**Hand-over after the visit: small robot arm for assembly cells**

The customer supplies handling units to machine builders, who put them into guarded assembly and inspection cells. They want a small six-axis robot arm under their own name, 1,200 a year. They have the control cabinet already. Our works cost should stay under 8,000 euros an arm, without the cabinet.

**Work**
- Carry 4 kg, gripper included, with 541 mm reach to the wrist centre.
- Allow load moments of 8.86 N m on the fourth and fifth axes and 4.9 N m on the last.
- Speeds of at least 400°/s on the first three axes, 500°/s on the next two and 800°/s on the last.
- Turn at least 150° each way at the base and bend the wrist 100° each way.
- Return to a point within ±0.03 mm.

**Fitting in**
- Existing stands have four M8 threads on 95 x 125 mm. Foot and connector, without the mating plug, get 180 x 270 mm.
- The arm passes between fixtures, so no part of it may be over 250 mm wide.
- Two people lift it in: 30 kg at most.
- Grippers use the ISO 9409-1-31.5-4-M5 face. A 10 mm bundle of tool lines must pass through the middle of the last joint.
- The cabinet's 200 V cable ends in a size 10B heavy-duty plug with 24 power contacts, 42 signal contacts and earth.
- Ten signal lines and two air lines must reach the forearm with nothing hanging outside to snag.

**Safety and upkeep**
- Dry indoor air, IP40, two shifts a day.
- With power cut it holds its pose, and it restarts without a reference run.
- If the base, shoulder, elbow or wrist bend runs away at full speed, it must be stopped mechanically at the end of its travel.
- Parts that wear must be changeable on site.

# The design

J1 to J6 are the axes from base to tool. "Near" is the side with the belts of J2, J3 and J5; "far" is the other.

**What 4 kg at full stretch asks**

1. **Links of 260 and 280 mm.** With a 25 mm offset at the elbow, reach is 260 + √(280² + 25²) = 541 mm. The tool face lies 72 mm further out.
   - Shoulder: the load's weight at the wrist, 4 × 9.81 × 0.541 = 21 N m, plus its 8.86 N m moment. I estimate 38 N m more for the links, so 68 N m.
   - Elbow: 4 × 9.81 × 0.281 = 11 N m, plus 8.86 N m, and about 9 N m for forearm and wrist, so 29 N m.
   - Wrist bend: 8.86 + 0.4 for the wrist's weight + 0.15 from J6's gears = 9.4 N m.

2. **Strain-wave reducers on every axis.** A planetary reducer with 3 minutes of backlash would let the tool face move 613 × 0.00087 = 0.53 mm. That rules it out against ±0.03 mm.

**Keeping the arm under 250 mm wide**

3. **Motors beside their joints, driven by toothed belts.** A motor in line with J2 would be simpler. But the reducer's seat is 61 mm from the middle, its flange adds 10 mm and the 400 W motor 114 mm. That ends at 185 mm; with 100 mm on the other side the arm is 285 mm wide. With the motor laid across the turret, the shoulder is 200 mm wide and the elbow 214 mm. J1's motor stands upright in a box behind the column, which leaves the turning axis free for cables.

4. **Forks at J2 and J3: torque in the near cheek, lines in the far one.** A one-sided arm needs fewer seats, but its lines must then share the reducer's bore or hang outside. Here a steel hub with a 40 mm bore, fixed in the far cheek, carries a support bearing, and the lines pass through it. J1 and J4 have no second cheek, so they get hollow reducers, with a tube inside the fast shaft that turns with the moving link.

**Six drives from three motors**

5. Stock 400, 200 and 100 W servos, with shortened shafts and plug sockets, give 1.27, 0.64 and 0.32 N m. I take 75% efficiency at J1 to J3 and 65% at the wrist.

   - J1: 400 W, 75:1. The joint is rated 44 N m, and 480°/s needs 6,000 rpm. The axis is vertical, so torque only accelerates.
   - J2: 400 W, 77.5:1. 1.27 × 77.5 × 0.75 = 74 N m; rated 72, needs 68.
   - J3: 200 W, 70:1. 0.64 × 70 × 0.75 = 34 N m; rated 33, needs 29.
   - J4: 100 W, 73:1. 0.32 × 73.3 × 0.65 = 15 N m; needs 9.3.
   - J5: 100 W, 70:1. 0.32 × 70.2 × 0.65 = 14.6 N m; rated 14, needs 9.4.
   - J6: 100 W, 43:1. 0.32 × 43.3 × 0.65 = 9 N m; rated 7, needs 4.9.

   Each motor has a spring-applied brake. J2's holds 1.2 × 1.27 × 77.5 = 118 N m, before friction helps. Battery-backed absolute encoders remove the reference run.

**Turning the tool round an open bore**

6. **The mitre gears lie before J6's reducer.** J6's motor lies across the forearm, so its drive must turn a corner. The pair has 0.1 mm of play at 14 mm radius, which is 0.4°. Behind the reducer all of that would reach the tool; ahead of it, a fiftieth does. The pair also carries only about 0.35 N m, or 280 MPa on its flanks against some 600 MPa for 42CrMo4, so straight teeth milled in it are strong enough. At 900°/s they run at 11 m/s, about twice what is usual for straight teeth, so heat and wear are to be tested; if they fail, the teeth must be spiral.

7. **A steel sleeve with a 13 mm bore runs through the wrist.** It is pressed into the tool flange and turns with it. Gear and reducer run round it. A thin crossed roller bearing, 50 x 61 x 5, carries the flange.

**Stopping a runaway**

8. **J1: one fin and one dowel.** A 10 mm dowel under the turret meets a rubber-capped fin. Their half widths are 5 and 5.5 mm at 64 mm radius, so they meet 9.4° short of half a turn, at 170.6°. In a runaway the fin's ring turns and crushes a soft aluminium arc.

9. **J2, J3 and J5: a steel dog between aluminium buffers.** J2's peak torque puts 127 / 0.040 = 3.2 kN on a buffer. Over the flat of the dog's end, 5.5 x 11.5 mm, that is 50 MPa, well below the aluminium's yield of about 145 MPa, so it leaves no mark. A runaway crushes it. J4 and J6 are limited by the controller only.

   - J3: a buffer yields at 145 x 8.2 x 12 = 14.3 kN. The castings meet four degrees beyond the travel, which leaves 2.4 mm of stroke, or 35 J. Buffers 16 mm long are enough for that.
   - J2: the stretched arm, taken as rigid, brings 98 J, so J3's buffers and stroke would fall 63 J short. J2's buffers are 42 mm long, and its travel ends at 125° forward and 65° back, at least 24° before the castings meet. Crushed by a fifth, 8.3 mm, a buffer takes 119 J. The gauge pin goes in at 30° back, where its hole is clear of them.
   - J5: a buffer yields at 145 x 4.6 x 5 = 3.3 kN, and the largest load moment brings 13 J. With 120° of travel the wrist would meet the forearm after 6 J. So the travel ends at 110° and the buffers are 24 mm long; crushed by a fifth, 4.9 mm, one takes 16 J.

**Lines that twist**

10. **Three harnesses, parted at plugs.** The first two part at three plug pairs in the base; two more pairs and two hose unions sit under the elbow's far cover. The J1 and J4 belts ring the harness, so they are changed over these plugs. At J4, 190° is spread over 350 mm of loose cable, 543° a metre.

**Shapes that 1,200 a year can pay for**

11. **Five sand-cast A356 bodies.** Base, turret, lower arm, elbow housing and forearm are hollow, and sand cores form their rooms and forks. Pressure dies at an assumed 100,000 euros each would add 500,000 / 1,200 = 417 euros to each arm of the first year, and could not draw these closed rooms. Walls are mostly 4.5 to 5.5 mm, with 1.5° of draft and 1.5 mm of stock on most seats.

12. **Shared pieces for J2 and J3.** Input shaft, support hub and stop dog are the same in both, to hold the cost. The buffers differ only in length.

**Making**

- Castings: milled and painted.
- Wrist housing: 6061-T6, turned and milled.
- Seven covers: PC-ABS, injection-moulded.
- Shafts, hubs, tubes, retainer and flange: C45, turned; bearing journals ground.
- Pulleys, input caps and pinion carrier: 6061-T6, turned.
- Stop ring and dogs: 42CrMo4, milled.
- Plates, brackets and aluminium buffers: laser-cut, bent where needed.
- Bought: motors, reducers, belts, bearings, seals, connectors, air fittings, cells and screws.

**Assembly and service**

1. Lay the crush arcs and stop ring on the base. Screw J1's reducer under the turret and lower both onto the base.
2. Hang J1's belt on its pulley and raise the motor into it.
3. Hold the lower arm in the turret's fork. Fit J2's reducer from the near side, then the support hub and stop dog from the far side, and last the motor and belt.
4. Join forearm and elbow housing on the bench and fit them at J3 in the same way.
5. Fit J4's belt and motor, then build the wrist into the forearm's fork.
6. Lay the harnesses, zero each axis with a gauge pin, and close plates and covers.

Slotted motor plates set belt tension. J1's is reached through the base's rear opening and side windows.

**Check against the brief**

- Payload 4 kg and the three load moments: met in torque at every axis but J2 and J3. There the margin is only 4 N m each and rests on estimated link weights, so both are to be tested. The bearings' moment ratings are to be confirmed.
- Reach: met, 541 mm.
- Speeds: J1 to J3 met, 460°/s at the slowest; J4 met, 560°/s. Their motors then turn at 6,840 rpm at most and can run to 7,000. J5 and J6 to be tested: their motors allow 560 and 900°/s, but their reducer inputs then turn at about 7,500 rpm, which the reducers' makers must confirm.
- Travel: met, 170° at the base and 110° at the wrist bend, each way.
- Repeatability: to be tested.
- Stand: met, four 9 mm holes on 95 x 125 mm. Space: met, 148 x 233 mm with the connector.
- Width: met, 214 mm at the elbow covers.
- Mass: met, 26 kg.
- Tool face: met, four M5 on 31.5 mm within a 40 mm pilot. Tool lines: met, 13 mm clear.
- Cabinet cable, 200 V: met, size 10B with 24 and 42 contacts and earth. Signal and air lines inside the arm: met, ten and two.
- IP40: to be tested.
- Holding and restart: met by brakes and absolute encoders. J2's brake has the least to spare in proportion, 118 N m against 68.
- Runaway stops:
  - J1: to be tested; I estimate 115 J to absorb, and the force that crushes an arc has to be measured.
  - J2: to be tested, about 98 J against 119 J. Its long buffers leave it 190° of travel in all; the brief sets none.
  - J3: about 32 J against 35 J, but not met if the motor still pushes. At J2 and J3 the far support bearing takes most of the blow, up to 16 kN. That is about twice what a 50 x 65 x 7 ball bearing stands unmarked, so it is replaced after a runaway.
  - J5: to be tested, about 13 J at the largest load moment against 16 J. With 4 kg at the flange it is about 4.3 J. A crushing test must confirm what the buffers of J2, J3 and J5 take.
  - These sums for J2, J3 and J5 leave out a motor that still pushes. At peak torque it takes 3.2 kN off the 14.3 kN of J2's buffer, 1.8 kN off J3's and 1.0 kN off the 3.3 kN of J5's. J2 then stops after 98 / 11.1 = 8.8 mm and J5 after 13 / 2.3 = 5.7 mm, both still before the castings meet. J3 has only 12.5 x 2.4 = 30 J for its 32 J; before release its travel must end a degree sooner each way, which gives 39 J.
- Two-shift duty: to be tested. The moving harnesses are wear parts, and the body has no room for more free length. Their twist, 543° a metre at J4, 525° at J1 and about 490° at J3 even if laid untwisted at mid-travel, is over the 360° that torsion cables commonly allow at most, so a cable rated for it must be found. The reducers' life has to be worked out from the customer's cycle.
- Changing belts and cables on site: provided for by the plug pairs; to be tried, as is changing reducers, bearings, seals and cells there.
- Works cost: not costed, so the 8,000 euros aren't shown; the parts list must be priced first. Sand castings, stock motors, shared J2 and J3 pieces and milled straight gears serve it.
- The lower arm casting has little feeding margin, so first castings are X-rayed at the fork's corners and the far J3 seat. Base, elbow housing and forearm may hold small voids and are X-rayed too.

design.py (build123d, millimetres) builds the pieces and their assembly, and ends with product, the parts list, where each made piece names the folder of its shop programs. Its other words: bodies: what moves as one, the first standing still; joins: how the copies of a body hold; joints: a tree, each at 0 in the pose drawn; couples: gears, screws, belts and cables; order: each copy with the way it comes from, and how far; show: about six seconds of the product at work; stands: false if it is held, hung or bolted down; mounted: what a wall, door or bench holds; carries: the load of its use; yearly: how many are made in a year; spec: the ratings, loads, sizes and flows of such a product; drives: what moves each axis; tools: tool points with their payload; harnesses: wires and cables with their ends, holds and runs, cut to length. Part 1 of 4:

FILE: design.py
"""Six-axis industrial arm with a hollow wrist: 4 kg payload, 541 mm reach."""
import math
from collections import namedtuple
from functools import cache
from itertools import accumulate

from build123d import *


# ================================================================ axes and pose
SHOULDER_HEIGHT, ARM_LENGTH, ELBOW_OFFSET, FOREARM_LENGTH, FLANGE_DISTANCE = 340, 260, 25, 280, 72
SWIVEL, LEAN, DIP = -6, 15.5, 15.5      # turret from the front; lower arm back from upright; forearm below level
POSE = {"J1": SWIVEL, "J2": LEAN, "J3": -LEAN - DIP, "J4": 0, "J5": 0, "J6": 0}
# Travel from the home pose: lower arm upright, forearm level. J3 is counted against the lower arm;
# the controller also keeps it within -125 to 255 against the floor, and keeps the wrist off the base and the floor.
TRAVEL = {"J1": (-170, 170), "J2": (-125, 65), "J3": (-65, 190), "J4": (-190, 190), "J5": (-110, 110), "J6": (-360, 360)}
OVERRUN = 0.5      # a stop meets its buffer so many degrees beyond the travel
# Each axis is zeroed by a gauge pin through two reamed holes that line up across its joint at this angle. The pins of J1 and J2 go in
# with the shoulder's cable cover off, that of J3 with the elbow's belt cover off, and those of J4 to J6 from outside, the last through
# a gauge plate on the tool face
ZERO_AT = {"J1": 0, "J2": 30, "J3": -30, "J4": 0, "J5": 0, "J6": 0}
ZERO_PIN = {"J1": 4, "J2": 6, "J3": 6, "J4": 3, "J5": 4, "J6": 3}

# Each link has its own frame: the robot's front is -x, the belts of J2, J3 and J5 lie at -y, the harness at +y.
BASE = Location()
TURRET = Rot(0, 0, SWIVEL)
ARM = TURRET * Pos(0, 0, SHOULDER_HEIGHT) * Rot(0, LEAN, 0)
ELBOW = ARM * Pos(0, 0, ARM_LENGTH) * Rot(0, POSE["J3"], 0)
FOREARM = ELBOW * Pos(0, 0, ELBOW_OFFSET)
WRIST = FOREARM * Pos(-FOREARM_LENGTH, 0, 0)
AXIS, J2_AT, J3_AT, J4_AT, J5_AT = (0, 0), (0, SHOULDER_HEIGHT), (0, ARM_LENGTH), (0, ELBOW_OFFSET), (-FOREARM_LENGTH, 0)

# A side is named by the way it looks. A spot on it is (x, z), (x, y) or (y, z), the same from both sides; a level is counted outward.
SIDES = {"-Y": Plane.XZ, "+Y": Plane((0, 0, 0), (-1, 0, 0), (0, 1, 0)), "+Z": Plane.XY, "-Z": Plane((0, 0, 0), (-1, 0, 0), (0, 0, -1)),
         "+X": Plane.YZ, "-X": Plane((0, 0, 0), (0, -1, 0), (-1, 0, 0))}


def seen(side, spot):
    return (-spot[0] if side in ("+Y", "-Z", "-X") else spot[0], spot[1])


def seat(side, spot, level):
    """A place on a side, its z pointing outward."""
    return SIDES[side].location * Pos(*seen(side, spot), level)


def polar(at, radius, angle):
    return (at[0] + radius * math.cos(math.radians(angle)), at[1] + radius * math.sin(math.radians(angle)))


def circle_of(at, pcd, count, first=0.5):
    """A bolt circle; its first hole lies so many pitches from the first axis."""
    return [polar(at, pcd / 2, 360 * (k + first) / count) for k in range(count)]


def box(x0, x1, z0, z1):
    return [(x0, z0), (x1, z0), (x1, z1), (x0, z1)]


def inset(points, by):
    """An anticlockwise outline, moved inward."""
    moved = []
    for a, p, b in zip(points[-1:] + points[:-1], points, points[1:] + points[:1]):
        way = ((Vector(p) - Vector(a)).normalized() + (Vector(b) - Vector(p)).normalized()).normalized()
        moved.append((p[0] - by * way.Y, p[1] + by * way.X))
    return moved


# ================================================================ outer sizes
WALL, FORK_WALL, STOCK, DRAFT = 4.5, 5.5, 1.5, 1.5      # cast walls; machining stock; draft in degrees from the parting at y = 0
TAPER = math.tan(math.radians(DRAFT))
PRINT = 16      # how far a core reaches out of its opening
PLAY, GRIP, LEAD_IN = 0.03, 0.009, 0.5      # off a spigot's diameter; on a bearing journal's; chamfer at each seat
EDGE_BREAK = 0.3      # on the cut edges of the castings that a hand meets; it is milled but not drawn
BOND, NIP, FLOAT = 0.03, 0.1, 0.2      # gap for retaining compound; gap that lets screws clamp a bearing ring; end float of an input shaft
PITCH = {3: 0.5, 4: 0.7, 5: 0.8, 6: 1, 8: 1.25, 16: 1.5}
CLEAR = {3: 3.4, 4: 4.5, 5: 5.5, 6: 6.6, 8: 9}

COLUMN_R, COLUMN_TOP, NECK_R, NECK_TOP, COLUMN_HOLE, SUMP_HOLE = 57, 154, 51, 163, (0, 140), (90, 26)
FOOT_FRONT, FOOT_REAR, FOOT_HALF, FOOT_WAIST, FOOT_HIGH, DATUM, SIDE_PAD = -58, 60, 74, 7, 13, -61, 10
FOOT_BOLTS, BOLT_SEAT = box(-47.5, 47.5, -62.5, 62.5), 10.5      # four M8 floor bolts on 95 x 125
BOX_FRONT, BOX_REAR, BOX_LOW, BOX_TOP, BOX_HALF = 36, 142, 71, 149, 61
SUMP_REAR, SUMP_HALF = 136, 52      # the narrower part under the box
ARCH = [(-4, 5), (9, 48), (BOX_FRONT + 4, BOX_LOW + 2)]

TURRET_LOW, TURRET_RIM, TURRET_GAP = 168, 75, 56
# x, z of the rim; x, z of the cover's flat crown; how far the casting swells forward at y = 0
SHOULDER = [(0, 398, 0, 376, 0), (-29, 390, -17, 371, 0), (-50, 369, -30, 358, 0), (-58, 340, -34, 340, 0), (-51, 311, -28, 316, 0),
            (-38, 290, -16, 295, 6), (-30, 265, -2, 269, 19), (-28, 235, 9, 240, 25), (-28, 200, 10, 218, 25), (-28, 182, 9, 208, 25),
            (-27, 172, 10, 204, 25), (-23, 168, 13, 202, 25), (-12, 168, 19, 202, 20), (20, 168, 36, 202, 7), (56, 168, 54, 202, 0),
            (69, 169, 62, 203, 0), (78, 178, 67, 206, 0), (83, 205, 71, 218, 0), (84, 235, 72, 238, 0), (80.5, 258, 69, 256, 0),
            (70, 275.5, 58, 272, 0), (62, 294, 47, 293, 0), (59, 316, 42, 316, 0), (58, 340, 39, 340, 0), (50, 369, 32, 359, 0), (29, 390, 18, 371, 0)]
SADDLE = [(-75, 204), (-2, 269), (64, 266.5), (100, 257)]      # floor of the fork, front to rear

HUB_R, HUB_HALF, ARM_RIM, ARM_GAP = 53, 47.5, 82, 63
# x, z of the rim; x, z of the cover's flat crown
UPPER = [(0, 314, 0, 297), (-26, 306, -15, 292), (-45, 286, -26, 279), (-52, 260, -30, 260), (-45, 233, -24, 237), (-26, 205, -6, 208),
         (-10, 168, 9, 170), (-2, 128, 17, 132), (0, 104, 19, 110), (6, 90, 23, 99), (24, 79, 34, 93), (47, 72, 49, 89), (64.5, 78.5, 58, 93),
         (79, 98, 67, 105), (90, 130, 76, 132), (91, 165, 77, 165), (80, 210, 66, 208), (62, 256, 47, 252), (47, 287, 33, 278), (27, 307, 18, 292)]
SPINE = [(4, -52, 48, 45), (185, 2, 78, 45)]      # z, front, rear, half width of the waist
CROTCH_TOP = 162.5      # the elbow's cap swings over it, and the forearm rolls clear of its two slopes at the ends of J3's travel
CROTCH = [(-44, 58), (2, CROTCH_TOP), (58, CROTCH_TOP), (110, 138)]      # both floors fall away at the rear, to leave the stops their stroke

SEAM, BARREL_R, ELBOW_HALF, ELBOW_REAR, DRUM_R = 62, 47, 58, 54, 50
ROOF_FALL = 3      # the top slopes down toward the cap
CHIN_LENGTH, CHIN_DEPTH, CHIN_FULLNESS, CHIN_CROWN = 28, 79, 4.8, 2.6      # the round front deepens and squares off under the J4 line
CAP_DEPTH, CAP_WALL, CAP_SCREWS = 23, 2.2, [(-42, 8), (42, 8)]
ELBOW_PAD, ELBOW_PAD_TOP, J3_ZERO_R, J3_ZERO_ANGLES = (-50, -20, 14), 74, 53, (227, 205)      # the second hole checks the scale, 22 degrees on
ELBOW_ZERO, J3_ZERO = [polar(AXIS, J3_ZERO_R, a) for a in J3_ZERO_ANGLES], polar(J3_AT, J3_ZERO_R, J3_ZERO_ANGLES[0] - ZERO_AT["J3"])

FOREARM_ROOT, FOREARM_RIM, FORK_GAP, FORK_BOSS, FORK_ROOT, TIP_R = 63, 45, 41.5, 25.5, -216, 39
# x; top and bottom at y = 0; top and bottom at the rim
FOREARM_ROWS = [(-60, 47, -47, 13, -13), (-70, 47, -47, 21, -21), (-82, 47, -46, 31, -31), (-100, 47, -44, 37, -35), (-130, 47, -41, 39, -34),
                (-165, 47, -39, 40, -33), (-200, 46, -40, 40, -35), (-230, 45, -42, 41, -39), (-258, 44, -43, 41, -41), (-280, 41, -41, 39, -39)]
FOREARM_PADS, FOREARM_PAD_TOP = [(-200, -112, 15), (-102, -84, 15)], 49      # from x, to x, half width
AIR_PORTS, BLANK_PORTS, USER_PORT = [(-155, -6), (-155, 6)], box(-138, -120, -5.5, 5.5), (-178, 0)
J4_ZERO, J4_LUG, J5_ZERO = (-35, -42.5), 8, polar(J5_AT, 46, 225)

WRIST_R, WRIST_HALF, WRIST_FACE, WRIST_RELIEF, WRIST_FLAT = 42, 25, 45, 41.5, 39      # the relief passes the fork's cast bosses at 3
RING_D, RING_END, STEP_D, STEP_END, FLANGE_D, J6_ZERO = 78, 57, 64, 64, 45, (-35.5, 0)
TOOL_PCD, TOOL_PILOT, TOOL_RECESS = 31.5, 40, 20      # ISO 9409-1-31.5-4-M5

# Cover edges: share of the way from rim to crown, share of the depth
PILLOW = [(0, 0), (0.05, 0.22), (0.17, 0.46), (0.39, 0.7), (0.68, 0.88), (1, 1)]
BEVEL = [(0, 0), (0.06, 0.25), (0.2, 0.5), (0.43, 0.73), (0.71, 0.9), (1, 1)]
COVER_DEPTH, COVER_WALL, SKIRT, SKIRT_LEAN = 25, 2.8, 8, 0.25
FOREARM_COVER_DEPTH, FOREARM_COVER_WALL, DISC_RISE, DISC_R = 15, 2, 3.5, 30
FOREARM_COVER_SCREW, FOREARM_COVER_PIN = (-215, 0), (-86, 0)
WELL = [(3.5, 3.4), (10, 7)]      # half axes of that screw's well at its floor and over its mouth
CREASE_R, ROOT_R, SCOOP_R = 1.5, 1, 20      # inside the forearm cover: along its crease, round the well, at the foot of the disc
# The forearm covers and the elbow cap are gated on their rims, at the underside; a pocket in the casting takes each vestige: length and depth
GATE_POCKET, FOREARM_COVER_GATE, CAP_GATE = (11, 0.7), (FOREARM_ROWS[-2][0], FOREARM_ROWS[-2][4]), (0, ELBOW_OFFSET - CHIN_DEPTH)
LUG_WIDE, LUG_THICK, LUG_HIGH, LUG_SCREW = 6.5, 6.5, 7.8, 4.3      # the covers are screwed to lugs on the rims, slim enough to freeze with the wall

Flank = namedtuple("Flank", "rim crown level lugs")      # lugs: the rim's points that have a screw
SHOULDER_FLANK = Flank([r[:2] for r in SHOULDER], [r[2:4] for r in SHOULDER], TURRET_RIM, (8, 17, 21))
ELBOW_FLANK = Flank([r[:2] for r in UPPER], [r[2:] for r in UPPER], ARM_RIM, (10, 14, 16))

# ================================================================ drives
# The servos give 1.27, 0.64 and 0.32 N m at 3000 rpm, three times that at peak, and run to 7000 rpm; each brake holds 1.2 times the rated torque.
# Servo frames: square, pilot, bolt circle, screw, shaft, its length, face to belt; then the plate's thickness and slots
Frame = namedtuple("Frame", "square pilot pcd screw shaft reach belt plate slots")
FRAME_60 = Frame(60, 50, 70, 4, 14, 16, 14.5, 4, ((37, 0), (-37, -22), (-37, 22)))
FRAME_40 = Frame(40, 30, 46, 3, 8, 12, 11, 3, tuple(box(-13, 13, -24, 24)))
FRAME_J1 = FRAME_60._replace(slots=tuple(box(-15, 15, -37, 37)))      # its posts stand outside the belt, behind the side windows
Servo = namedtuple("Servo", "watts frame length grams amps")
SERVO_400, SERVO_200, SERVO_100 = Servo(400, FRAME_60, 114, 1500, 2.1), Servo(200, FRAME_60, 97, 1100, 1.4), Servo(100, FRAME_40, 91, 620, 1.1)
ENCODER_LENGTH, SOCKET_FACE, SOCKET_APART = 18, 7, 15

# Strain-wave units with their crossed roller bearings. fixed and output: bolt circle, count, screw
Cup = namedtuple("Cup", "size flange body reach hub spigot fixed output grams")
CUP_25, CUP_20 = Cup(25, 107, 86, 36, 73, 67, (96, 8, 5), (42, 8, 8), 1500), Cup(20, 93, 72, 28, 58, 56, (82, 6, 5), (32, 8, 6), 980)
CUP_FLANGE, CUP_CAP, CUP_FLOOR, CUP_BEARING = 10, 14, -14, 12.5      # levels from the seat
Hollow = namedtuple("Hollow", "size ring spline length pilot shaft bore fixed output belt grams")
HOLLOW_20 = Hollow(20, 90, 75, 36, 50, 30, 21, (62, 16, 3), (84, 12, 3), 19.5, 1380)
HOLLOW_17 = Hollow(17, 80, 64, 33, 45, 25, 19, (54, 16, 3), (74, 12, 3), 15, 1000)
HOLLOW_SPLINE = 14      # how far the circular spline stands out of the ring
HAT_RING, HAT_HUB, HAT_LENGTH, HAT_REACH, HAT_SPLINE, HAT_GRAMS = 70, 50, 15.5, 8, 36, 410
HAT_FIXED, HAT_OUTPUT, HAT_TURN = (64, 8, 3), (44, 8, 3), 22.5      # the unit is turned so that its screws' heads miss the belt
HAT_RIM, HAT_CAP = HAT_LENGTH + 2, HAT_LENGTH + 3
# J6 has a flat cup set without a bearing, right behind the tool flange; levels from the circular spline's seat
FLAT_SIZE, FLAT_RING, FLAT_THICK, FLAT_CUP, FLAT_LENGTH, FLAT_GRAMS = 17, 60, 5, 10.5, 12.5, 110
FLAT_BOSS, FLAT_BORE, FLAT_WALL, FLAT_CAM = 27.2, 16, 0.6, (19, 0.3, 5.3)
FLAT_FIXED, FLAT_OUTPUT = (54, 8, 3), (21.5, 8, 3)

# HTD belts: pitch, width, pitch line over the tips, back; the pulley's gap: root radius, depth, flare of each flank in degrees, tip radius
Belt = namedtuple("Belt", "pitch width over back root depth flare tip")
HTD_5M, HTD_3M = Belt(5, 9, 0.57, 1.7, 1.6, 2.2, 6, 0.5), Belt(3, 6, 0.38, 1.2, 0.95, 1.3, 8, 0.3)
# A pulley is keyed, and an end screw draws its web against the shaft's end. On the two hollow shafts the web is a lip,
# and the pulley is bonded with retaining compound and locked on two flats by set screws in its hub.
Key = namedtuple("Key", "wide long seat corner")      # DIN 6885 B; its depth in the shaft; the corners of the milled keyway
Pulley = namedtuple("Pulley", "belt teeth bore screw web hub key", defaults=(0, None))
KEY_3, KEY_4, KEY_5, PULLEY_FLANGE, GRUB = Key(3, 6, 1.8, 1.3), Key(4, 8, 2.5, 1.6), Key(5, 10, 3, 2.1), 1.6, 8      # 8 mm shafts take the 3 mm key of the 40 mm servo frame
MOTOR_5M, MOTOR_3M, WRIST_3M = Pulley(HTD_5M, 20, 14, 4, 3.5, 4.4, KEY_5), Pulley(HTD_3M, 30, 8, 3, 2.5, 2.4, KEY_3), Pulley(HTD_3M, 26, 8, 3, 2.5, key=KEY_3)
CUP_5M = Pulley(HTD_5M, 31, 12, 4, 3.5, key=KEY_4)
Stage = namedtuple("Stage", "servo driver driven length ratio")
STAGES = {"J1": Stage(SERVO_400, MOTOR_5M, Pulley(HTD_5M, 30, HOLLOW_20.shaft, 4, 1, 6), 285, 50), "J2": Stage(SERVO_400, MOTOR_5M, CUP_5M, 365, 50),
          "J3": Stage(SERVO_200, MOTOR_5M, CUP_5M._replace(teeth=28), 405, 50), "J4": Stage(SERVO_100, MOTOR_3M, Pulley(HTD_3M, 44, HOLLOW_17.shaft, 3, 1, 3.8), 204, 50),
          "J5": Stage(SERVO_100, MOTOR_3M, WRIST_3M, 363, 80), "J6": Stage(SERVO_100, MOTOR_3M, WRIST_3M, 270, 50)}
# Each motor plate slides 2 mm, to set its belt to 80 N a span at J1 to J3, 30 N at J4 and 15 N at J5 and J6. J1 is set on the installed robot:
# a spring balance pulls the plate's eye through the rear opening, and its screws are tightened through the side windows.
# The J1 and J4 belts ring the harness. Each is changed over the nearest plug pairs, and nothing is drawn through a cable tube.
FLAT = 0.5      # depth of a shaft's flat
# The mitre pair lies before the J6 reducer: it carries 0.35 N m at peak, 280 MPa on its flanks, and its 0.1 mm of backlash is half a minute of arc at the flange.
MITRE_MODULE, MITRE_TEETH, MITRE_R, MITRE_TOE, MITRE_HEEL, MITRE_DISH = 1.75, 16, 14.9, 11, 15.8, 21
MITRE_ROOT, MITRE_TIP, MITRE_BACKLASH = 39.2, 49.3, 0.4      # cone angles; the pair's play in degrees
BEARINGS = {"688": (8, 16, 5), "6901": (12, 24, 6), "6702": (15, 21, 4), "6804": (20, 32, 7), "6810": (50, 65, 7), "RAU5005": (50, 61, 5)}


def tip_r(pulley):
    return pulley.teeth * pulley.belt.pitch / math.tau - pulley.belt.over


def centres(joint):
    """The distance at which a stock belt is taut."""
    stage = STAGES[joint]
    pitch = stage.driver.belt.pitch
    free, step = stage.length - pitch * (stage.driver.teeth + stage.driven.teeth) / 2, tip_r(stage.driven) - tip_r(stage.driver)
    return round((free + math.sqrt(free ** 2 - 8 * step ** 2)) / 4, 1)


def slots(at, frame, angle):
    """The screws of a motor plate whose slots point that way."""
    return [polar(polar(at, u, angle), v, angle + 90) for u, v in frame.slots]


# ================================================================ inner sizes
J1_SEAT, J1_WALL, J1_MOTOR = 154, 7, (centres("J1"), 0)
J1_LEDGE = J1_SEAT - HOLLOW_20.belt - FRAME_60.belt + FRAME_60.plate
J2_SEAT, J2_MOTOR = 61, (40, SHOULDER_HEIGHT - math.sqrt(centres("J2") ** 2 - 40 ** 2))
J3_SEAT, J3_MOTOR = 68, (40, ARM_LENGTH - math.sqrt(centres("J3") ** 2 - 40 ** 2))
J2_WALL, J3_WALL = 8, 6      # under the output screws
J4_SEAT, J4_WALL, J4_MOTOR = 48, 6, (0, ELBOW_OFFSET - centres("J4"))
J4_LEDGE = J4_SEAT - HOLLOW_17.belt - FRAME_40.belt + FRAME_40.plate
J5_SEAT, J5_WALL, J5_LEDGE, MOTOR_GAP = 30.5, 4, 42.5, 20.6
J5_MOTOR, J6_MOTOR = (centres("J5") - FOREARM_LENGTH, 0), (centres("J6") - FOREARM_LENGTH, 0)
J6_SEAT, RETAINER_SCREWS, CARRIER_SCREWS = 43, (71, 8, 3), circle_of(AXIS, 57, 6, 0)
SUPPORT_REACH, SUPPORT_PILOT, SUPPORT_FLANGE, SUPPORT_BORE, SUPPORT_SCREWS = 13.5, 66, 90, 40, (80, 6, 4)
# Stops of J2, J3 and J5: a milled dog runs in an arc groove that ends in two bonded buffers of soft aluminium.
Stop = namedtuple("Stop", "r angle dog width depth arc thick")      # radius; the dog's angle and its length along the groove; groove; buffer
J2_STOP, J5_STOP = Stop(40, -60, 18, 9, 12, 48, 12), Stop(30, HAT_TURN, 10, 5.4, 5.4, 38, 5)      # crushed by a fifth, their buffers take 119 and 16 J
J3_STOP = J2_STOP._replace(angle=120, arc=12)
STOPS = {"J2": J2_STOP, "J3": J3_STOP, "J5": J5_STOP}
# The dog's tip and its shank, which is let through the cheek, from the axis; its foot lies under two of the support hub's screws
DOG_TIP, DOG_SHANK = box(35.9, 43.4, -J2_STOP.dog / 2, J2_STOP.dog / 2), box(35.5, 45, -11.5, 11.5)
DOG_TIP_CORNER, DOG_CORNER, DOG_PLAY, DOG_FOOT_WIDE, DOG_FOOT, DOG_HEAD = 1, 3.2, 0.05, 13, 10, 6
J5_DOG_WIDE, J5_DOG_FOOT, J5_DOG_SEAT = 5, 16, 2      # the J5 dog's slot through the near cheek; length and depth of the seat for its foot
J1_ZERO, J2_ZERO_ANGLE, J1_OUTPUT_WALL = (50, 56.5), 180, 6
WAVE_SPRING, WAVE_COUNT, WAVE_FREE, WAVE_GAP = (58, 64, 0.6), 4, 3, 1.5      # it preloads each floating support bearing
TUBE_FLANGE, TUBE_GAP, TUBE_WALL, SLEEVE_D, SLEEVE_BORE = 28, 0.3, 1, 15, 13
TUBE_SEAT, TUBE_FLANGE_THICK = 2, 1.8      # a cable tube's flange lies below the reducer's seat
BOTTOM_SEAT, BOTTOM_SCREWS = 4, [(-48, 0), (0, -48), (0, 48), (126, -42), (126, 42)]
SIDE_SCREWS, CLAMP_SCREWS, PANEL_SCREWS = box(45, 129, 80, 140), [(62, 123), (82, 123)], box(-55, 55, 78, 142)
PLUG_AT, PLUG_HOLES = (6, 110), box(-41.5, 41.5, -16, 16)      # heavy-duty bulkhead housing, size 10B: 83 x 32
PLUG_SCREWS, PLUG_OPENING = ([(PLUG_AT[0] + y, PLUG_AT[1] + z) for y, z in corners] for corners in (PLUG_HOLES, box(-46.8, 46.8, -23, 23)))
BASE_USER_PORT, BASE_AIR_PORTS = (14, 52), [(38, 26), (38, 40)]
SHELF, BOARD_AT, BOARD_SIZE, BOARD_SCREWS = 56, (-23, 0), (20, 78), [(-26, -35), (-26, 35)]
Earth = namedtuple("Earth", "side at level way")      # an M4 screw on a bare face of each casting, and the way its lug points
EARTHS = {"base": Earth("-Z", (20, -40), -SHELF, 90), "turret": Earth("+Y", (46, 280), TURRET_RIM, 260), "arm": Earth("+Y", (74, 178), ARM_RIM, 265),
          "elbow": Earth("+X", (35, 23), 46, 115), "forearm": Earth("+Y", (-111, 29), J5_LEDGE, 295)}
# J1 stop: a hardened dowel under the turret meets the buffered fin of a ring on the base's neck. A tooth in the ring stands between two arcs
# of soft aluminium in a gap of the neck. In a runaway the ring turns 21 degrees and upsets one arc, which takes up the arm's 115 J
# at 8.6 kN, or 5.8 kN at the dowel, and is replaced.
STOP_DOG, DOG_PIN, DOG_HOLE, DOG_DEPTH = (0, 64), (10, 40), 9.97, 29      # the hole is reamed undersize, for a press fit
RING_SEAT, RING_TOP, RING_LIP, RING_BORE, RING_PLAY, RING_TOOTH, SPIGOT_R = 155, 167, 164.5, 82, 0.2, 8, 46
J1_STOP = Stop(43, 270, RING_TOOTH, 6.4, NECK_TOP + RING_PLAY - RING_SEAT, 62, 8)
FIN_HALF, FIN_TOP, FIN_ROOT, FIN_END, FIN_CORNER, FIN_PAD, BUFFER_WALL = 4, 165.5, 56, 67.5, 1, 16, 1.5
CELL_D, CELL_LENGTH, SHEET, PLATE = 14.5, 50, 1.5, 2
GASKET, SQUEEZED = 1, 0.85
SIDE_SEAT, PANEL_SEAT = BOX_HALF + SQUEEZED, BOX_REAR + SQUEEZED
TONGUE, BRACKET_THICK, BASE_BRACKET, ELBOW_BRACKET, FOREARM_BRACKET = 26, 3, 18, 20, (-130, 30)
Bracket = namedtuple("Bracket", "link side level at way")      # at: the middle between the screws; way: where the tongue points
BRACKETS = {"base": Bracket("base", "-Z", -BASE_BRACKET, (16, 39.5), 280), "turret": Bracket("turret", "+Y", TURRET_RIM, (26, 280), 180),
            "arm": Bracket("arm", "+Y", ARM_RIM, (9, 114), 350), "elbow": Bracket("elbow", "+X", ELBOW_BRACKET, (27.5, 44), 240),
            "junction": Bracket("arm", "+Y", ARM_RIM, (72.5, 112), 180)}


def bracket_screws(name):
    *_, at, way = BRACKETS[name]
    return [polar(at, 5, way + 90), polar(at, 5, way - 90)]


def bracket_boss(name, back, front, depth=10):
    """It reaches so far behind the screws, into the wall, and so far before them."""
    _, side, level, at, way = BRACKETS[name]
    return prism(side, [polar(polar(at, u, way), v, way + 90) for u, v in box(-back, front, -9.5, 9.5)], level - depth, level + STOCK, 3)


FOREARM_BRACKET_SCREWS = [polar(FOREARM_BRACKET, 5, a) for a in (0, 180)]
USER_PORT_SCREWS = [polar(USER_PORT, 14, a) for a in (45, 225)]


# ================================================================ shapes that many pieces use
def turned(section):
    """A half section of (radius, z), revolved."""
    with BuildPart() as piece:
        with BuildSketch(Plane.XZ):
            Polygon(*section, align=None)
        revolve(axis=Axis.Z)
    return piece.part


def steps(rows, bore=False):
    """One side of a half section, z rising, from rows of (diameter, from, to, chamfer at from, chamfer at to)."""
    points, out = [], 1 if bore else -1
    for d, z0, z1, *edges in rows:
        a, b = edges or (0, 0)
        points += [(d / 2 + out * a, z0)] * (a > 0) + [(d / 2, z0 + a), (d / 2, z1 - b)] + [(d / 2 + out * b, z1)] * (b > 0)
    return points


def section_of(outside, inside=None):
    return steps(outside) + steps(inside or [(0, outside[0][1], outside[-1][2])], True)[::-1]


def prism(side, corners, low, high, radius=0):
    with BuildPart() as block:
        with BuildSketch(SIDES[side].offset(low)) as view:
            Polygon(*[seen(side, c) for c in corners], align=None)
            if radius:
                fillet(view.vertices(), radius)
        extrude(amount=high - low, dir=SIDES[side].z_dir)
    return block.part


def post(side, at, d, low, high, toward=None):
    """A round boss; with toward, a rib that joins it to the wall there."""
    with BuildPart() as boss:
        with BuildSketch(SIDES[side].offset(low)):
            if toward:
                SlotCenterPoint(seen(side, [(a + b) / 2 for a, b in zip(at, toward)]), seen(side, at), d)
            else:
                with Locations(seen(side, at)):
                    Circle(d / 2)
        extrude(amount=high - low, dir=SIDES[side].z_dir)
    return boss.part


def cone(side, at, d, low, high, draft=DRAFT):
    """A boss of that diameter at its top, with draft."""
    return Solid.make_cone(d / 2 + (high - low) * math.tan(math.radians(draft)), d / 2, high - low, Plane(seat(side, at, low)))


def smooth(sections, ruled=False, like=None):
    """A solid through closed splines; each section is a list of as many points in space."""
    like = like or sections[0]
    knots = [0, *accumulate(math.dist(a, b) for a, b in zip(like, like[1:] + like[:1]))]
    return Solid.make_loft([Wire([Edge.make_spline([Vector(p) for p in s], periodic=True, parameters=knots)]) for s in sections], ruled)


def at_y(points, y):
    return [(x, y, z) for x, z in points]


def both_sides(half):
    return half.fuse(half.mirror(Plane.XZ))


def drafted(corners, half, radius=0):
    """A side view drawn out to both sides of the parting, with draft."""
    with BuildPart() as block:
        with BuildSketch(Plane.XZ) as view:
            Polygon(*corners, align=None)
            if radius:
                fillet(view.vertices(), radius)
        extrude(amount=half, taper=DRAFT)
        mirror(about=Plane.XZ)
    return block.part


def drum(radius, half):
    """A boss round the y axis, with draft."""
    return turned([(0, -half), (radius - TAPER * half, -half), (radius, 0), (radius - TAPER * half, half), (0, half)]).moved(Rot(90, 0, -90))


def fork_gap(floor, half, top, bend, corner, grow=0):
    """The air between two cheeks, over a floor whose bends are rounded."""
    with BuildPart() as gap:
        with BuildSketch(Plane.XZ) as view:
            Polygon(*floor, (floor[-1][0] + 30, top), (floor[0][0] - 60, top), align=None)
            fillet([view.vertices().sort_by_distance((*at, 0))[0] for at in floor[1:-1]], bend)
            if grow:
                offset(amount=grow, kind=Kind.INTERSECTION)
        extrude(amount=half + grow, both=True)
        high = max(z for _, z in floor) + 1
        fillet([e for e in gap.edges() if e.bounding_box().max.Z < high and e.bounding_box().size.Y < 1], corner + grow)
    return gap.part


def forked(skin, gap, edge, at, boss_d, boss):
    """A body with its fork cut and rounded off, and a boss round the axis on each cheek."""
    body = skin.cut(gap).solid()
    return body.fillet(edge, new_edges(skin, gap, combined=body)).fuse(*[post(side, at, boss_d, boss, boss + 10) for side in ("-Y", "+Y")])


# ---------------------------------------------------------------- machined features
class Level(namedtuple("Level", "outline level top radius keep covered", defaults=(0, (), False))):
    """A face or pocket: all that stands over the level inside the outline, but for the islands to keep. covered: no hand meets its edges."""

    def shapes(self, side):
        room = prism(side, self.outline, self.level, self.top + 1, self.radius)
        return [room.cut(*[prism(side, k, self.level - 1, self.top + 2) for k in self.keep]) if self.keep else room]


class Bore(namedtuple("Bore", "at d top floor cored fit", defaults=(0, False))):
    """A round seat, opened from its cored diameter. A fit is H7 and has a lead-in."""

    def shapes(self, side):
        r, lead = self.d / 2, LEAD_IN * self.fit
        mouth = [(r, self.top - lead), (r + lead + 0.1, self.top + 0.1)] if lead else [(r, self.top + 0.1)]
        return [turned([(0, self.floor), (r, self.floor), *mouth, (0, self.top + 0.1)]).moved(seat(side, self.at, 0))]


class BackFace(namedtuple("BackFace", "at d level through")):
    """A face on the far side of a wall, cut through the wall's bore."""
    WIDTH = 3

    def shapes(self, side):
        return [post(side, self.at, self.d, self.level - self.WIDTH, self.level)]


def keyseat(d, key, end):
    """It runs out at the shaft's end."""
    half = key.wide / 2
    return Level(box(-half, half, end - key.long - half - 0.05, end + key.wide), d / 2 - key.seat, d / 2, half - 0.05)


class Groove(namedtuple("Groove", "at r width start arc top depth")):
    def shapes(self, side):
        with BuildPart() as groove:
            with BuildSketch(SIDES[side].offset(self.top - self.depth)):
                if self.arc < 360:
                    SlotArc(Edge.make_three_point_arc(*[seen(side, polar(self.at, self.r, self.start + self.arc * k / 2)) for k in range(3)]), self.width)
                else:
                    with Locations(seen(side, self.at)):
                        Circle(self.r + self.width / 2)
                        Circle(self.r - self.width / 2, mode=Mode.SUBTRACT)
            extrude(amount=self.depth + 0.1, dir=SIDES[side].z_dir)
        return [groove.part]


class Holes(namedtuple("Holes", "spots d top depth kind covered", defaults=("drill", True))):
    """Holes of one size: drill, flat (a counterbore or spot face), ream, pin (reamed to its floor) or tap. The depth is that of the full size. covered: no hand meets their mouths."""

    def pilot(self):
        """Diameter and full depth of the drill."""
        if self.kind == "tap":
            return round(self.d - PITCH[self.d], 1), self.depth + 2 * PITCH[self.d]
        return (round(self.d - 0.2, 1), self.depth + 1) if self.kind == "ream" else (self.d, self.depth)

    def shape(self):
        (d, deep), r = self.pilot(), self.d / 2
        point = 0 if self.kind in ("flat", "pin") else d / 2 * math.tan(math.radians(20))
        return turned([(0, -deep - point), *[(d / 2, -deep), (d / 2, -self.depth)] * (d < self.d), (r, -self.depth), (r, 0.5), (0, 0.5)])

    def shapes(self, side):
        hole = self.shape()
        return [hole.moved(seat(side, spot, self.top)) for spot in self.spots]


def tapped(at, ring, top, depth):
    return Holes(circle_of(at, *ring[:2]), ring[2], top, depth, "tap")


def cleared(at, ring, top, depth):
    return Holes(circle_of(at, *ring[:2]), CLEAR[ring[2]], top, depth + 0.5)


def gate_pocket(at, rim):
    (u, v), (long, deep) = at, GATE_POCKET
    return Level(box(u - long / 2, u + long / 2, v - 6, v + 3), rim - deep, rim, 3.2)


def earth_hole(link):
    return Holes([EARTHS[link].at], 4, EARTHS[link].level, 8, "tap")


def machine(cuts, jig=()):
    """Takes the features of each side, and the holes that are drilled in a jig, from the part being built."""
    tools = [shape for side, features in cuts.items() for feature in features for shape in feature.shapes(side)]
    if tools or jig:
        add(tools + [holes.shape().moved(place) for place, holes in jig], mode=Mode.SUBTRACT)


def in_jig(side, holes):
    return [(seat(side, spot, holes.top), holes) for spot in holes.spots]


# ---------------------------------------------------------------- what J2 and J3 have in common
LUG_INSET = COVER_WALL + SKIRT_LEAN + 0.3


def lug_place(flank, index, way, depth):
    """A cover screw's axis, so far inside the rim; its z points out."""
    rim = [Vector(p) for p in at_y(flank.rim, way * (flank.level + LUG_SCREW))]
    out = Vector(0, 1, 0).cross(Edge.make_spline(rim, periodic=True).tangent_at(rim[index]))
    return Plane(rim[index] - out * depth, (0, 1, 0), out).location


def lug_outline(flank, index, grow=0):
    """With grow, as cast; its flanks meet nothing and are only skimmed."""
    place, half = lug_place(flank, index, 1, LUG_INSET), LUG_WIDE / 2 + grow / 6
    corners = [(place * Pos(0, v, w)).position for v, w in box(-half, half, -LUG_THICK - grow, grow)]
    return [(c.X, c.Z) for c in corners]


def lugs(flank):
    return [prism(side, lug_outline(flank, k, STOCK), flank.level - 9, flank.level + LUG_HIGH) for side in ("-Y", "+Y") for k in flank.lugs]


def lug_holes(flank):
    return [(lug_place(flank, k, way, LUG_INSET), Holes([], 3, 0, LUG_THICK + 1, "tap")) for way in (-1, 1) for k in flank.lugs]


def rim_face(flank):
    xs, zs = zip(*flank.rim)
    return Level(box(min(xs) - 30, max(xs) + 30, min(zs) - 30, max(zs) + 30), flank.level, flank.level + LUG_HIGH + STOCK, keep=[lug_outline(flank, k) for k in flank.lugs])


def cored_seats(at, cup, boss, top):
    return [post(side, at, d - 2 * STOCK, boss, top) for side, d in (("-Y", cup.body), ("+Y", SUPPORT_PILOT))]


def drive_cheek(flank, at, cup, level, boss, plate):
    return [rim_face(flank), Bore(at, cup.flange + 1, flank.level, level, cup.body - 2 * STOCK), Bore(at, cup.body, level, boss - 0.5, cup.body - 2 * STOCK, True),
            tapped(at, cup.fixed, level, level - boss + 2), Holes(plate, FRAME_60.screw, flank.level, 9.5, "tap")]


def turned_by(corners, angle):
    return [polar(polar(AXIS, u, angle), v, angle + 90) for u, v in corners]


def dog_slot(at, angle, floor, top, play=DOG_PLAY, beyond=0):
    (inner, _), _, (outer, half), _ = DOG_SHANK
    corners = turned_by(box(inner - play, outer + play + beyond, -half - play, half + play), angle)
    return Level([(at[0] + u, at[1] + v) for u, v in corners], floor, top, DOG_CORNER)


def support_cheek(flank, at, level, boss, link, joint):
    return [rim_face(flank), Bore(at, SUPPORT_FLANGE + 2, level + STOCK + 0.5, level, SUPPORT_PILOT - 2 * STOCK), Bore(at, SUPPORT_PILOT, level, boss - 0.5, SUPPORT_PILOT - 2 * STOCK, True),
            tapped(at, SUPPORT_SCREWS, level, level - boss + 2), dog_slot(at, STOPS[joint].angle, boss - 0.5, level + STOCK),
            Holes(bracket_screws(link), 3, flank.level, 6, "tap"), earth_hole(link)]


def driven_hub(cup, half, level, wall):
    face = level - cup.reach
    return [Level(box(-75, 75, -75, 75), half, half + STOCK, 60), Bore(AXIS, cup.body + 2, face + 2 + STOCK + 0.5, face + 2), Bore(AXIS, cup.hub, face + 2, face, 0, True),
            cleared(AXIS, cup.output, face, wall + STOCK)]


BULGE = 0.8      # a buffer is so much narrower than its groove


def buffer_starts(joint):
    """The angles in the moving link at which the two buffers' arcs begin."""
    stop, (low, high) = STOPS[joint], TRAVEL[joint]
    apart = OVERRUN + math.degrees((stop.dog + stop.width - BULGE) / 2 / stop.r)
    return stop.angle + low - apart - stop.arc, stop.angle + high + apart


def stop_groove(joint, top, turn=0):
    stop, (first, last) = STOPS[joint], buffer_starts(joint)
    short = math.degrees(BULGE / 2 / stop.r)
    return Groove(AXIS, stop.r, stop.width, first + short + turn, last + stop.arc - first - 2 * short, top, stop.depth)


def dog_arc(length):
    """Start and span in degrees, from its middle, of a round-ended arc of the J5 dog."""
    half = math.degrees(math.asin((length - J5_DOG_WIDE) / 2 / J5_STOP.r))
    return -half, 2 * half


def wrist_dog_slot(length, depth):
    start, arc = dog_arc(length)
    return Groove(J5_AT, J5_STOP.r, J5_DOG_WIDE, J5_STOP.angle + start, arc, J5_SEAT, depth)


def supported_hub(cup, half, level, wall, joint):
    _, outside, wide = BEARINGS["6810"]
    return [Level(box(-75, 75, -75, 75), half, half + STOCK, 60), Bore(AXIS, outside, half, half - wide - WAVE_GAP, outside - 5, True), stop_groove(joint, half),
            Holes(circle_of(AXIS, *cup.output[:2]), 1.5 * cup.output[2] + 2, cup.reach + wall + STOCK - level, STOCK, "flat")]


# ================================================================ base
def foot_plan():
    side = [(FOOT_FRONT + 0.5, -FOOT_HALF), (-36, -FOOT_HALF), (-24, FOOT_WAIST - FOOT_HALF), (24, FOOT_WAIST - FOOT_HALF), (36, -FOOT_HALF),
            (FOOT_REAR, -FOOT_HALF), (FOOT_REAR + 14, -SUMP_HALF - 6), (98, -SUMP_HALF - 6)]
    return [(FOOT_FRONT - STOCK, 0), *side, (104, 0), *[(x, -y) for x, y in side[::-1]]]


@cache
def base_skin():
    low = -STOCK - 2
    with BuildPart() as foot:
        with BuildSketch(Plane.XY.offset(low - 1)) as plan:
            Polygon(*foot_plan(), align=None)
            fillet([v for v in plan.vertices() if abs(v.Y) > 1], 10)
        extrude(amount=2 * FOOT_HIGH)
        add(drafted(box(-80, 120, low, FOOT_HIGH + 1), FOOT_HALF + 1), mode=Mode.INTERSECT)
        add(drafted(box(DATUM - STOCK - 0.6, -40, 0.5, FOOT_HIGH - 1), 22))      # datum pad
        add(drafted(box(-SIDE_PAD, SIDE_PAD, low + 0.5, FOOT_HIGH), FOOT_HALF - 1))      # a pad in each waist
    with BuildPart() as flank:
        add(drafted(box(0, BOX_FRONT + 10, 30, BOX_TOP), COLUMN_R - 0.5))
    with BuildPart() as arch:
        with BuildSketch(Plane.XZ.offset(SUMP_HALF - 1)):
            with BuildLine():
                ThreePointArc(*ARCH)
                Polyline(ARCH[2], (60, ARCH[2][1]), (60, ARCH[0][1]), ARCH[0])
            make_face()
        extrude(amount=8, taper=-20)
    with BuildPart() as sump:
        add(drafted(box(0, SUMP_REAR + 2.5, low + 0.5, BOX_LOW + 10), SUMP_HALF))
        fillet([e for e in sump.edges().filter_by(Axis.Z) if e.center().X > 100 and abs(e.center().Y) > 1], 6)
        add([cone("+Z", at, 25, FOOT_HIGH - 4, 64, 4) for at in FOOT_BOLTS[1:3]], mode=Mode.SUBTRACT)      # room for the rear bolts
    with BuildPart() as skin:
        with BuildSketch(Plane.XZ) as half:
            Polygon((0, 0), (COLUMN_R, 0), (COLUMN_R, COLUMN_TOP - 3), (NECK_R, COLUMN_TOP), (NECK_R, NECK_TOP + STOCK), (0, NECK_TOP + 2 * STOCK), align=None)
            fillet(half.vertices().sort_by_distance((COLUMN_R, COLUMN_TOP - 3, 0))[0], 3)
        revolve(axis=Axis.Z)
        add(flank.part)
        add([arch.part, arch.part.mirror(Plane.XZ)], mode=Mode.SUBTRACT)
        add([foot.part, sump.part, drafted(box(BOX_FRONT - 1.5, BOX_REAR + STOCK + 1.5, BOX_LOW - 1.5, BOX_TOP + 1.5), BOX_HALF + STOCK, 5)])
    return skin.part


@cache
def base_room():
    inner, roof = COLUMN_R - 5, J1_SEAT - J1_WALL - STOCK
    with BuildPart() as room:
        add(turned(section_of([(2 * inner, -PRINT, roof, 0, 3), (HOLLOW_20.pilot - 2 * STOCK, roof, J1_SEAT + STOCK), (HOLLOW_20.spline + 1, J1_SEAT + STOCK, NECK_TOP + PRINT)])))
        add(prism("+Z", box(0, SUMP_REAR - 6, 5 - SUMP_HALF, SUMP_HALF - 5), -PRINT, BOX_TOP - 6, 4))
        add(prism("-Y", box(BOX_FRONT + 5, BOX_REAR - 8, BOX_LOW + 5, BOX_TOP - 5), 8 - BOX_HALF, BOX_HALF - 8, 3))
        add(prism("-Y", box(50, 124, 84, 135), -BOX_HALF - PRINT, BOX_HALF + PRINT, 5))
        add(prism("+X", PLUG_OPENING, 120, BOX_REAR + PRINT, 4))
        add([post("+Z", at, 41, -PRINT, BOX_LOW + 5) for at in FOOT_BOLTS[1:3]], mode=Mode.SUBTRACT)
        add([prism(side, box(-10, 30, -PRINT, BOX_LOW + 2), SUMP_HALF - 5, COLUMN_R) for side in ("-Y", "+Y")], mode=Mode.SUBTRACT)      # the wall behind each arch
        add([post("+Z", at, 11, J1_LEDGE - STOCK, roof + 1) for at in slots(J1_MOTOR, FRAME_J1, 180)], mode=Mode.SUBTRACT)
        add([post("+Z", (x, y), 10, BOTTOM_SEAT - STOCK, 17, (x * 1.06, y * 1.15)) for x, y in BOTTOM_SCREWS], mode=Mode.SUBTRACT)
        add([post("+Z", (x, y), 9, SHELF - STOCK, SHELF + 11, (x * 1.2, y * 1.2)) for x, y in [*BOARD_SCREWS, EARTHS["base"].at]], mode=Mode.SUBTRACT)
        add(bracket_boss("base", 14, 4), mode=Mode.SUBTRACT)
    return room.part


def bottom_outline(grow=0):
    r, half, rear = COLUMN_R - 3 + grow, SUMP_HALF - 3 + grow, SUMP_REAR - 3.5 + grow
    return [(-r, -r * 0.45), (-r * 0.45, -r), (20, -r), (40, -half), (rear, -half), (rear, half), (40, half), (20, r), (-r * 0.45, r), (-r, r * 0.45)]


BOLT_SEATS = [Level(box(x - 14, x + 14, BOLT_SEAT, BOLT_SEAT + 12), SUMP_HALF + 1.5, FOOT_HALF, 5.5) for x, _ in FOOT_BOLTS[:2]]
NECK_CUT = 11      # width of the cuts that leave the neck's spigot and its gap
CRUSH_START = math.degrees((RING_TOOTH + J1_STOP.width - BULGE + RING_PLAY) / 2 / J1_STOP.r)      # from the tooth to each soft arc
NECK_GAP = CRUSH_START + J1_STOP.arc - math.degrees((NECK_CUT - J1_STOP.width + BULGE - RING_PLAY) / 2 / J1_STOP.r)
BASE_CUTS = {
    "-Z": [Level(box(-95, 170, -110, 110), 0, STOCK + 2), Level(bottom_outline(0.5), -BOTTOM_SEAT, 0, 5.5), Holes(BOTTOM_SCREWS, 4, -BOTTOM_SEAT, 8, "tap"),
           Holes(FOOT_BOLTS, CLEAR[8], 0, FOOT_HIGH + 1), Level(box(-95, DATUM, -45, 45), -FOOT_HIGH, 0),
           Holes([*bracket_screws("base"), BRACKETS["base"].at], 13, STOCK - BASE_BRACKET, STOCK, "flat"), Holes([EARTHS["base"].at], 13, STOCK - SHELF, STOCK, "flat"),
           Holes(BOARD_SCREWS, 15, STOCK - SHELF, STOCK, "flat"), Holes(slots(J1_MOTOR, FRAME_J1, 180), 14, STOCK - J1_LEDGE, STOCK, "flat")],
    "+Z": [Level(box(-80, 80, -80, 80), NECK_TOP, NECK_TOP + 2 * STOCK, covered=True), Groove(AXIS, SPIGOT_R + NECK_CUT / 2, NECK_CUT, 0, 360, NECK_TOP, NECK_TOP - RING_SEAT),
           Groove(AXIS, J1_STOP.r, NECK_CUT, J1_STOP.angle - NECK_GAP, 2 * NECK_GAP, NECK_TOP, NECK_TOP - RING_SEAT),
           Bore(AXIS, HOLLOW_20.spline + 4, NECK_TOP, J1_SEAT, HOLLOW_20.pilot - 2 * STOCK), Bore(AXIS, HOLLOW_20.pilot, J1_SEAT, J1_SEAT - J1_WALL - 2, HOLLOW_20.pilot - 2 * STOCK, True),
           BackFace(AXIS, HOLLOW_20.fixed[0] + 8, J1_SEAT - J1_WALL, HOLLOW_20.pilot), cleared(AXIS, HOLLOW_20.fixed, J1_SEAT, J1_WALL),
           Holes([J1_ZERO], ZERO_PIN["J1"], BOX_TOP, 6, "ream")],
    "-Y": [Level(box(10, 170, 45, 175), BOX_HALF, BOX_HALF + STOCK), Holes(SIDE_SCREWS, 4, BOX_HALF, 9.5, "tap"), *BOLT_SEATS],
    "+Y": [Level(box(10, 170, 45, 175), BOX_HALF, BOX_HALF + STOCK), Holes(SIDE_SCREWS, 4, BOX_HALF, 9.5, "tap"), *BOLT_SEATS],
    "+X": [Level(box(-90, 90, 45, 175), BOX_REAR, BOX_REAR + 2 * STOCK), Holes(PANEL_SCREWS, 4, BOX_REAR, 7, "tap"), Level(box(0, 62, 17, 65), SUMP_REAR - 0.5, SUMP_REAR + 2.5, 7.5),
           Holes([BASE_USER_PORT], 16, SUMP_REAR - 0.5, 9, "tap"), Holes(BASE_AIR_PORTS, 5, SUMP_REAR - 0.5, 7.5, "tap")]}
BASE_JIG = [*in_jig("-Z", Holes(slots(J1_MOTOR, FRAME_J1, 180), 4, -J1_LEDGE, 9.5, "tap")), *in_jig("-Z", Holes(BOARD_SCREWS, 3, -SHELF, 6, "tap")),
            *in_jig("-Z", Holes(bracket_screws("base"), 3, -BASE_BRACKET, 6, "tap")), *in_jig("-Z", earth_hole("base")),
            *in_jig("-X", Holes([COLUMN_HOLE], 4, COLUMN_R, 2.5, "pin")), *in_jig("-Y", Holes([SUMP_HOLE], 4, SUMP_HALF, 2.5, "pin"))]


@cache
def base_casting():
    return base_skin().cut(base_room())

def make_base():
    with BuildPart() as base:
        add(base_casting())
        machine(BASE_CUTS, BASE_JIG)
    return base.part


# ================================================================ turret
J1_OUTPUT, TURRET_BOSS = J1_SEAT + HOLLOW_20.length, HUB_HALF + 2
SOLE_STOCK = {row[:2]: stock for row, stock in zip(SHOULDER[11:], (1, 2.9, 3.4, 2.7, 1))}      # on the underside, which is milled flat


@cache
def turret_body(wall, rim):
    """The turret before its fork is cut: the rim's outline, swelling toward the middle."""
    def outline(y):
        points = inset(SHOULDER_FLANK.rim, wall - TAPER * (TURRET_RIM - y))
        return at_y([(x - row[4] * (1 - (y / TURRET_RIM) ** 2), z + SOLE_STOCK.get(row[:2], 0) * (0.5 if wall else -1)) for (x, z), row in zip(points, SHOULDER)], y)
    return both_sides(smooth([outline(rim * k / 3) for k in range(4)], like=SHOULDER_FLANK.rim))


def turret_skin():
    return turret_body(0, TURRET_RIM + STOCK)


@cache
def turret_fork():
    return forked(turret_skin(), fork_gap(SADDLE, TURRET_GAP, 420, 40, 7), 4, J2_AT, 2 * HUB_R, TURRET_BOSS)


@cache
def turret_room():
    top, (one, *pair) = TURRET_RIM + STOCK, slots(J2_MOTOR, FRAME_60, 90)
    with BuildPart() as room:
        add(turret_body(WALL, TURRET_RIM + PRINT))
        add(fork_gap(SADDLE, TURRET_GAP, 420, 40, 7, FORK_WALL), mode=Mode.SUBTRACT)
        add(post("-Y", J2_AT, 113, -J2_SEAT - STOCK, J2_SEAT + STOCK), mode=Mode.SUBTRACT)
        add([post("+Z", AXIS, HOLLOW_20.ring + 14, 150, J1_OUTPUT + J1_OUTPUT_WALL, (-20, 0)), post("+Z", STOP_DOG, 21, 150, TURRET_LOW + DOG_DEPTH + 5, (0, 40)),
             post("+Z", J1_ZERO, 12, 150, TURRET_LOW + 11)], mode=Mode.SUBTRACT)
        add(post("+Y", EARTHS["turret"].at, 10, TURRET_GAP, top), mode=Mode.SUBTRACT)
        add([post("-Y", one, 11, TURRET_GAP - 4, top), *[post("-Y", (x, z), 11, top - 15, top, (x, 160)) for x, z in pair]], mode=Mode.SUBTRACT)
        add(post("+Y", bracket_screws("turret")[0], 9, TURRET_GAP, top, bracket_screws("turret")[1]), mode=Mode.SUBTRACT)
        add(lugs(SHOULDER_FLANK), mode=Mode.SUBTRACT)
        add(cored_seats(J2_AT, CUP_25, TURRET_BOSS, top))
        add(post("+Z", AXIS, HOLLOW_20.ring - 2 * STOCK, TURRET_LOW - PRINT, J1_OUTPUT - STOCK))
        add(post("+Z", AXIS, TUBE_FLANGE - 5, J1_OUTPUT - 5, J1_OUTPUT + 10))
    return room.part


TURRET_CUTS = {
    "-Z": [Level(box(-90, 115, -110, 110), -TURRET_LOW, 4 * STOCK - TURRET_LOW), Bore(AXIS, HOLLOW_20.ring, -TURRET_LOW, -J1_OUTPUT, TUBE_FLANGE - 5, True),
           Bore(AXIS, TUBE_FLANGE, -J1_OUTPUT, -J1_OUTPUT - TUBE_SEAT, TUBE_FLANGE - 5, True), Holes([STOP_DOG], DOG_HOLE, -TURRET_LOW, DOG_DEPTH, "ream"),
           Holes([J1_ZERO], ZERO_PIN["J1"], -TURRET_LOW, 12, "ream")],
    "-Y": drive_cheek(SHOULDER_FLANK, J2_AT, CUP_25, J2_SEAT, TURRET_BOSS, slots(J2_MOTOR, FRAME_60, 90)),
    "+Y": support_cheek(SHOULDER_FLANK, J2_AT, HUB_HALF + SUPPORT_REACH, TURRET_BOSS, "turret", "J2")
    + [Holes([polar(J2_AT, J2_STOP.r, J2_ZERO_ANGLE)], ZERO_PIN["J2"], HUB_HALF + SUPPORT_REACH, SUPPORT_REACH - 1, "ream")]}
TURRET_JIG = [*lug_holes(SHOULDER_FLANK), *in_jig("-Z", tapped(AXIS, HOLLOW_20.output, -J1_OUTPUT, J1_OUTPUT_WALL + 1))]


@cache
def turret_casting():
    return turret_fork().fuse(*lugs(SHOULDER_FLANK)).cut(turret_room())


def make_turret():
    with BuildPart() as turret:
        add(turret_casting())
        machine(TURRET_CUTS, TURRET_JIG)
    return turret.part


# ================================================================ lower arm
ARM_BOSS = ELBOW_HALF + 2
FEED_RIBS, FEED_RIB_D = circle_of(AXIS, 92, 2, 0), 14      # inside the hub, under the risers: they feed its floor as it freezes


def spine(wall=0):
    """The waist: a flat front between two wide chamfers."""
    with BuildPart() as waist:
        for z, front, rear, half in SPINE:
            front, rear, half = front + wall, rear - wall, half - wall
            with BuildSketch(Plane.XY.offset(z)) as cut:
                with BuildLine():
                    ThreePointArc((front + 1, 17), (front, 0), (front + 1, -17))
                    Polyline((front + 1, -17), (front + 11, -half), (rear - 4, -half))
                    ThreePointArc((rear - 4, -half), (rear, 0), (rear - 4, half))
                    Polyline((rear - 4, half), (front + 11, half), (front + 1, 17))
                make_face()
                fillet(cut.vertices(), 9 - wall)
        loft(ruled=True)
    return waist.part


def arm_barrel(wall, rim):
    return both_sides(smooth([at_y(inset(ELBOW_FLANK.rim, wall - TAPER * (ARM_RIM - y)), y) for y in (0, rim)], True, ELBOW_FLANK.rim))


@cache
def arm_skin():
    with BuildPart() as arm:
        add([barrel := arm_barrel(0, ARM_RIM + STOCK), waist := spine()])
        fillet(new_edges(barrel, waist, combined=arm.part), 10)
        upper = arm.part
        add(hub := drum(HUB_R + 0.5, HUB_HALF + STOCK))
        fillet(new_edges(upper, hub, combined=arm.part), 3.5)
    return arm.part


@cache
def arm_fork():
    return forked(arm_skin(), fork_gap(CROTCH, ARM_GAP, 340, 20, 5), 3.5, J3_AT, 2 * DRUM_R - 6, ARM_BOSS)


def arm_recess():
    return cone("-Y", AXIS, CUP_25.body + 4, J2_SEAT - CUP_25.reach + 2 + STOCK, HUB_HALF + 5, -DRAFT)


@cache
def arm_room():
    top, (one, *pair) = ARM_RIM + STOCK, slots(J3_MOTOR, FRAME_60, 270)
    with BuildPart() as room:
        add([arm_barrel(WALL, ARM_RIM + PRINT), spine(WALL), post("+Y", AXIS, 2 * (HUB_R - WALL), -30, HUB_HALF - 9)])
        add(fork_gap(CROTCH, ARM_GAP, 340, 20, 5, FORK_WALL), mode=Mode.SUBTRACT)
        add([post("-Y", AXIS, 2 * HUB_R - 5, J2_SEAT - CUP_25.reach - J2_WALL - STOCK, HUB_HALF), post("+Y", AXIS, 2 * HUB_R - 5, HUB_HALF - J2_STOP.depth - 4, HUB_HALF)], mode=Mode.SUBTRACT)
        add([post("+Y", at, FEED_RIB_D, -HUB_HALF, HUB_HALF) for at in FEED_RIBS], mode=Mode.SUBTRACT)
        add(post("+Y", J3_AT, 102, -J3_SEAT - STOCK, ELBOW_HALF + SUPPORT_REACH + STOCK), mode=Mode.SUBTRACT)
        add([post("-Y", one, 11, top - 15, top, (one[0], 70)), *[post("-Y", at, 11, ARM_GAP - 4, top) for at in pair]], mode=Mode.SUBTRACT)
        add([bracket_boss(name, 12, 5.5) for name in ("arm", "junction")], mode=Mode.SUBTRACT)
        add([post("+Y", EARTHS["arm"].at, 10, ARM_GAP, top), post("-Y", J3_ZERO, 12, ARM_GAP, top)], mode=Mode.SUBTRACT)
        add(lugs(ELBOW_FLANK), mode=Mode.SUBTRACT)
        add(cored_seats(J3_AT, CUP_20, ARM_BOSS, top))
        add(post("+Y", AXIS, BEARINGS["6810"][1] - 5, 20, HUB_HALF + PRINT))
    return room.part


ARM_CUTS = {
    "-Y": drive_cheek(ELBOW_FLANK, J3_AT, CUP_20, J3_SEAT, ARM_BOSS, slots(J3_MOTOR, FRAME_60, 270)) + driven_hub(CUP_25, HUB_HALF, J2_SEAT, J2_WALL)
    + [Holes([J3_ZERO], ZERO_PIN["J3"], ARM_RIM, ARM_RIM - ARM_GAP + 1, "ream")],
    "+Y": support_cheek(ELBOW_FLANK, J3_AT, ELBOW_HALF + SUPPORT_REACH, ARM_BOSS, "arm", "J3") + supported_hub(CUP_25, HUB_HALF, J2_SEAT, J2_WALL, "J2")
    + [Holes([polar(AXIS, J2_STOP.r, J2_ZERO_ANGLE + ZERO_AT["J2"])], ZERO_PIN["J2"], HUB_HALF - J2_STOP.depth, 5, "ream"), Holes(bracket_screws("junction"), 3, ARM_RIM, 6, "tap")]}
ARM_JIG = lug_holes(ELBOW_FLANK)


@cache
def arm_casting():
    return arm_fork().cut(arm_recess()).fuse(*lugs(ELBOW_FLANK)).cut(arm_room())


def make_lower_arm():
    with BuildPart() as arm:
        add(arm_casting())
        machine(ARM_CUTS, ARM_JIG)
    return arm.part


# ================================================================ elbow housing
def elbow_section(x, wall=0):
    """Round above the J4 line, fuller and deeper below it."""
    grown = math.sin(math.pi / 2 * min(max((x - wall + SEAM + 2) / CHIN_LENGTH, 0), 1)) ** 2
    depth, power, points = BARREL_R + (CHIN_DEPTH - BARREL_R) * grown, 2 + (CHIN_FULLNESS - 2) * grown, []
    roof = BARREL_R - ROOF_FALL * (min(x, ELBOW_REAR + 2) + SEAM) / (ELBOW_REAR + SEAM)
    for k in range(32):
        c, s = polar(AXIS, 1, 360 * k / 32 - 90)
        high, n = (roof, 2) if s >= 0 else (depth, power)
        reach = (abs(c) ** n + abs(s) ** n) ** (-1 / n)
        points.append((x, (BARREL_R - wall) * reach * c, ELBOW_OFFSET + (high - wall - CHIN_CROWN * grown * (s < 0) * (reach * c) ** 2) * reach * s))
    return points
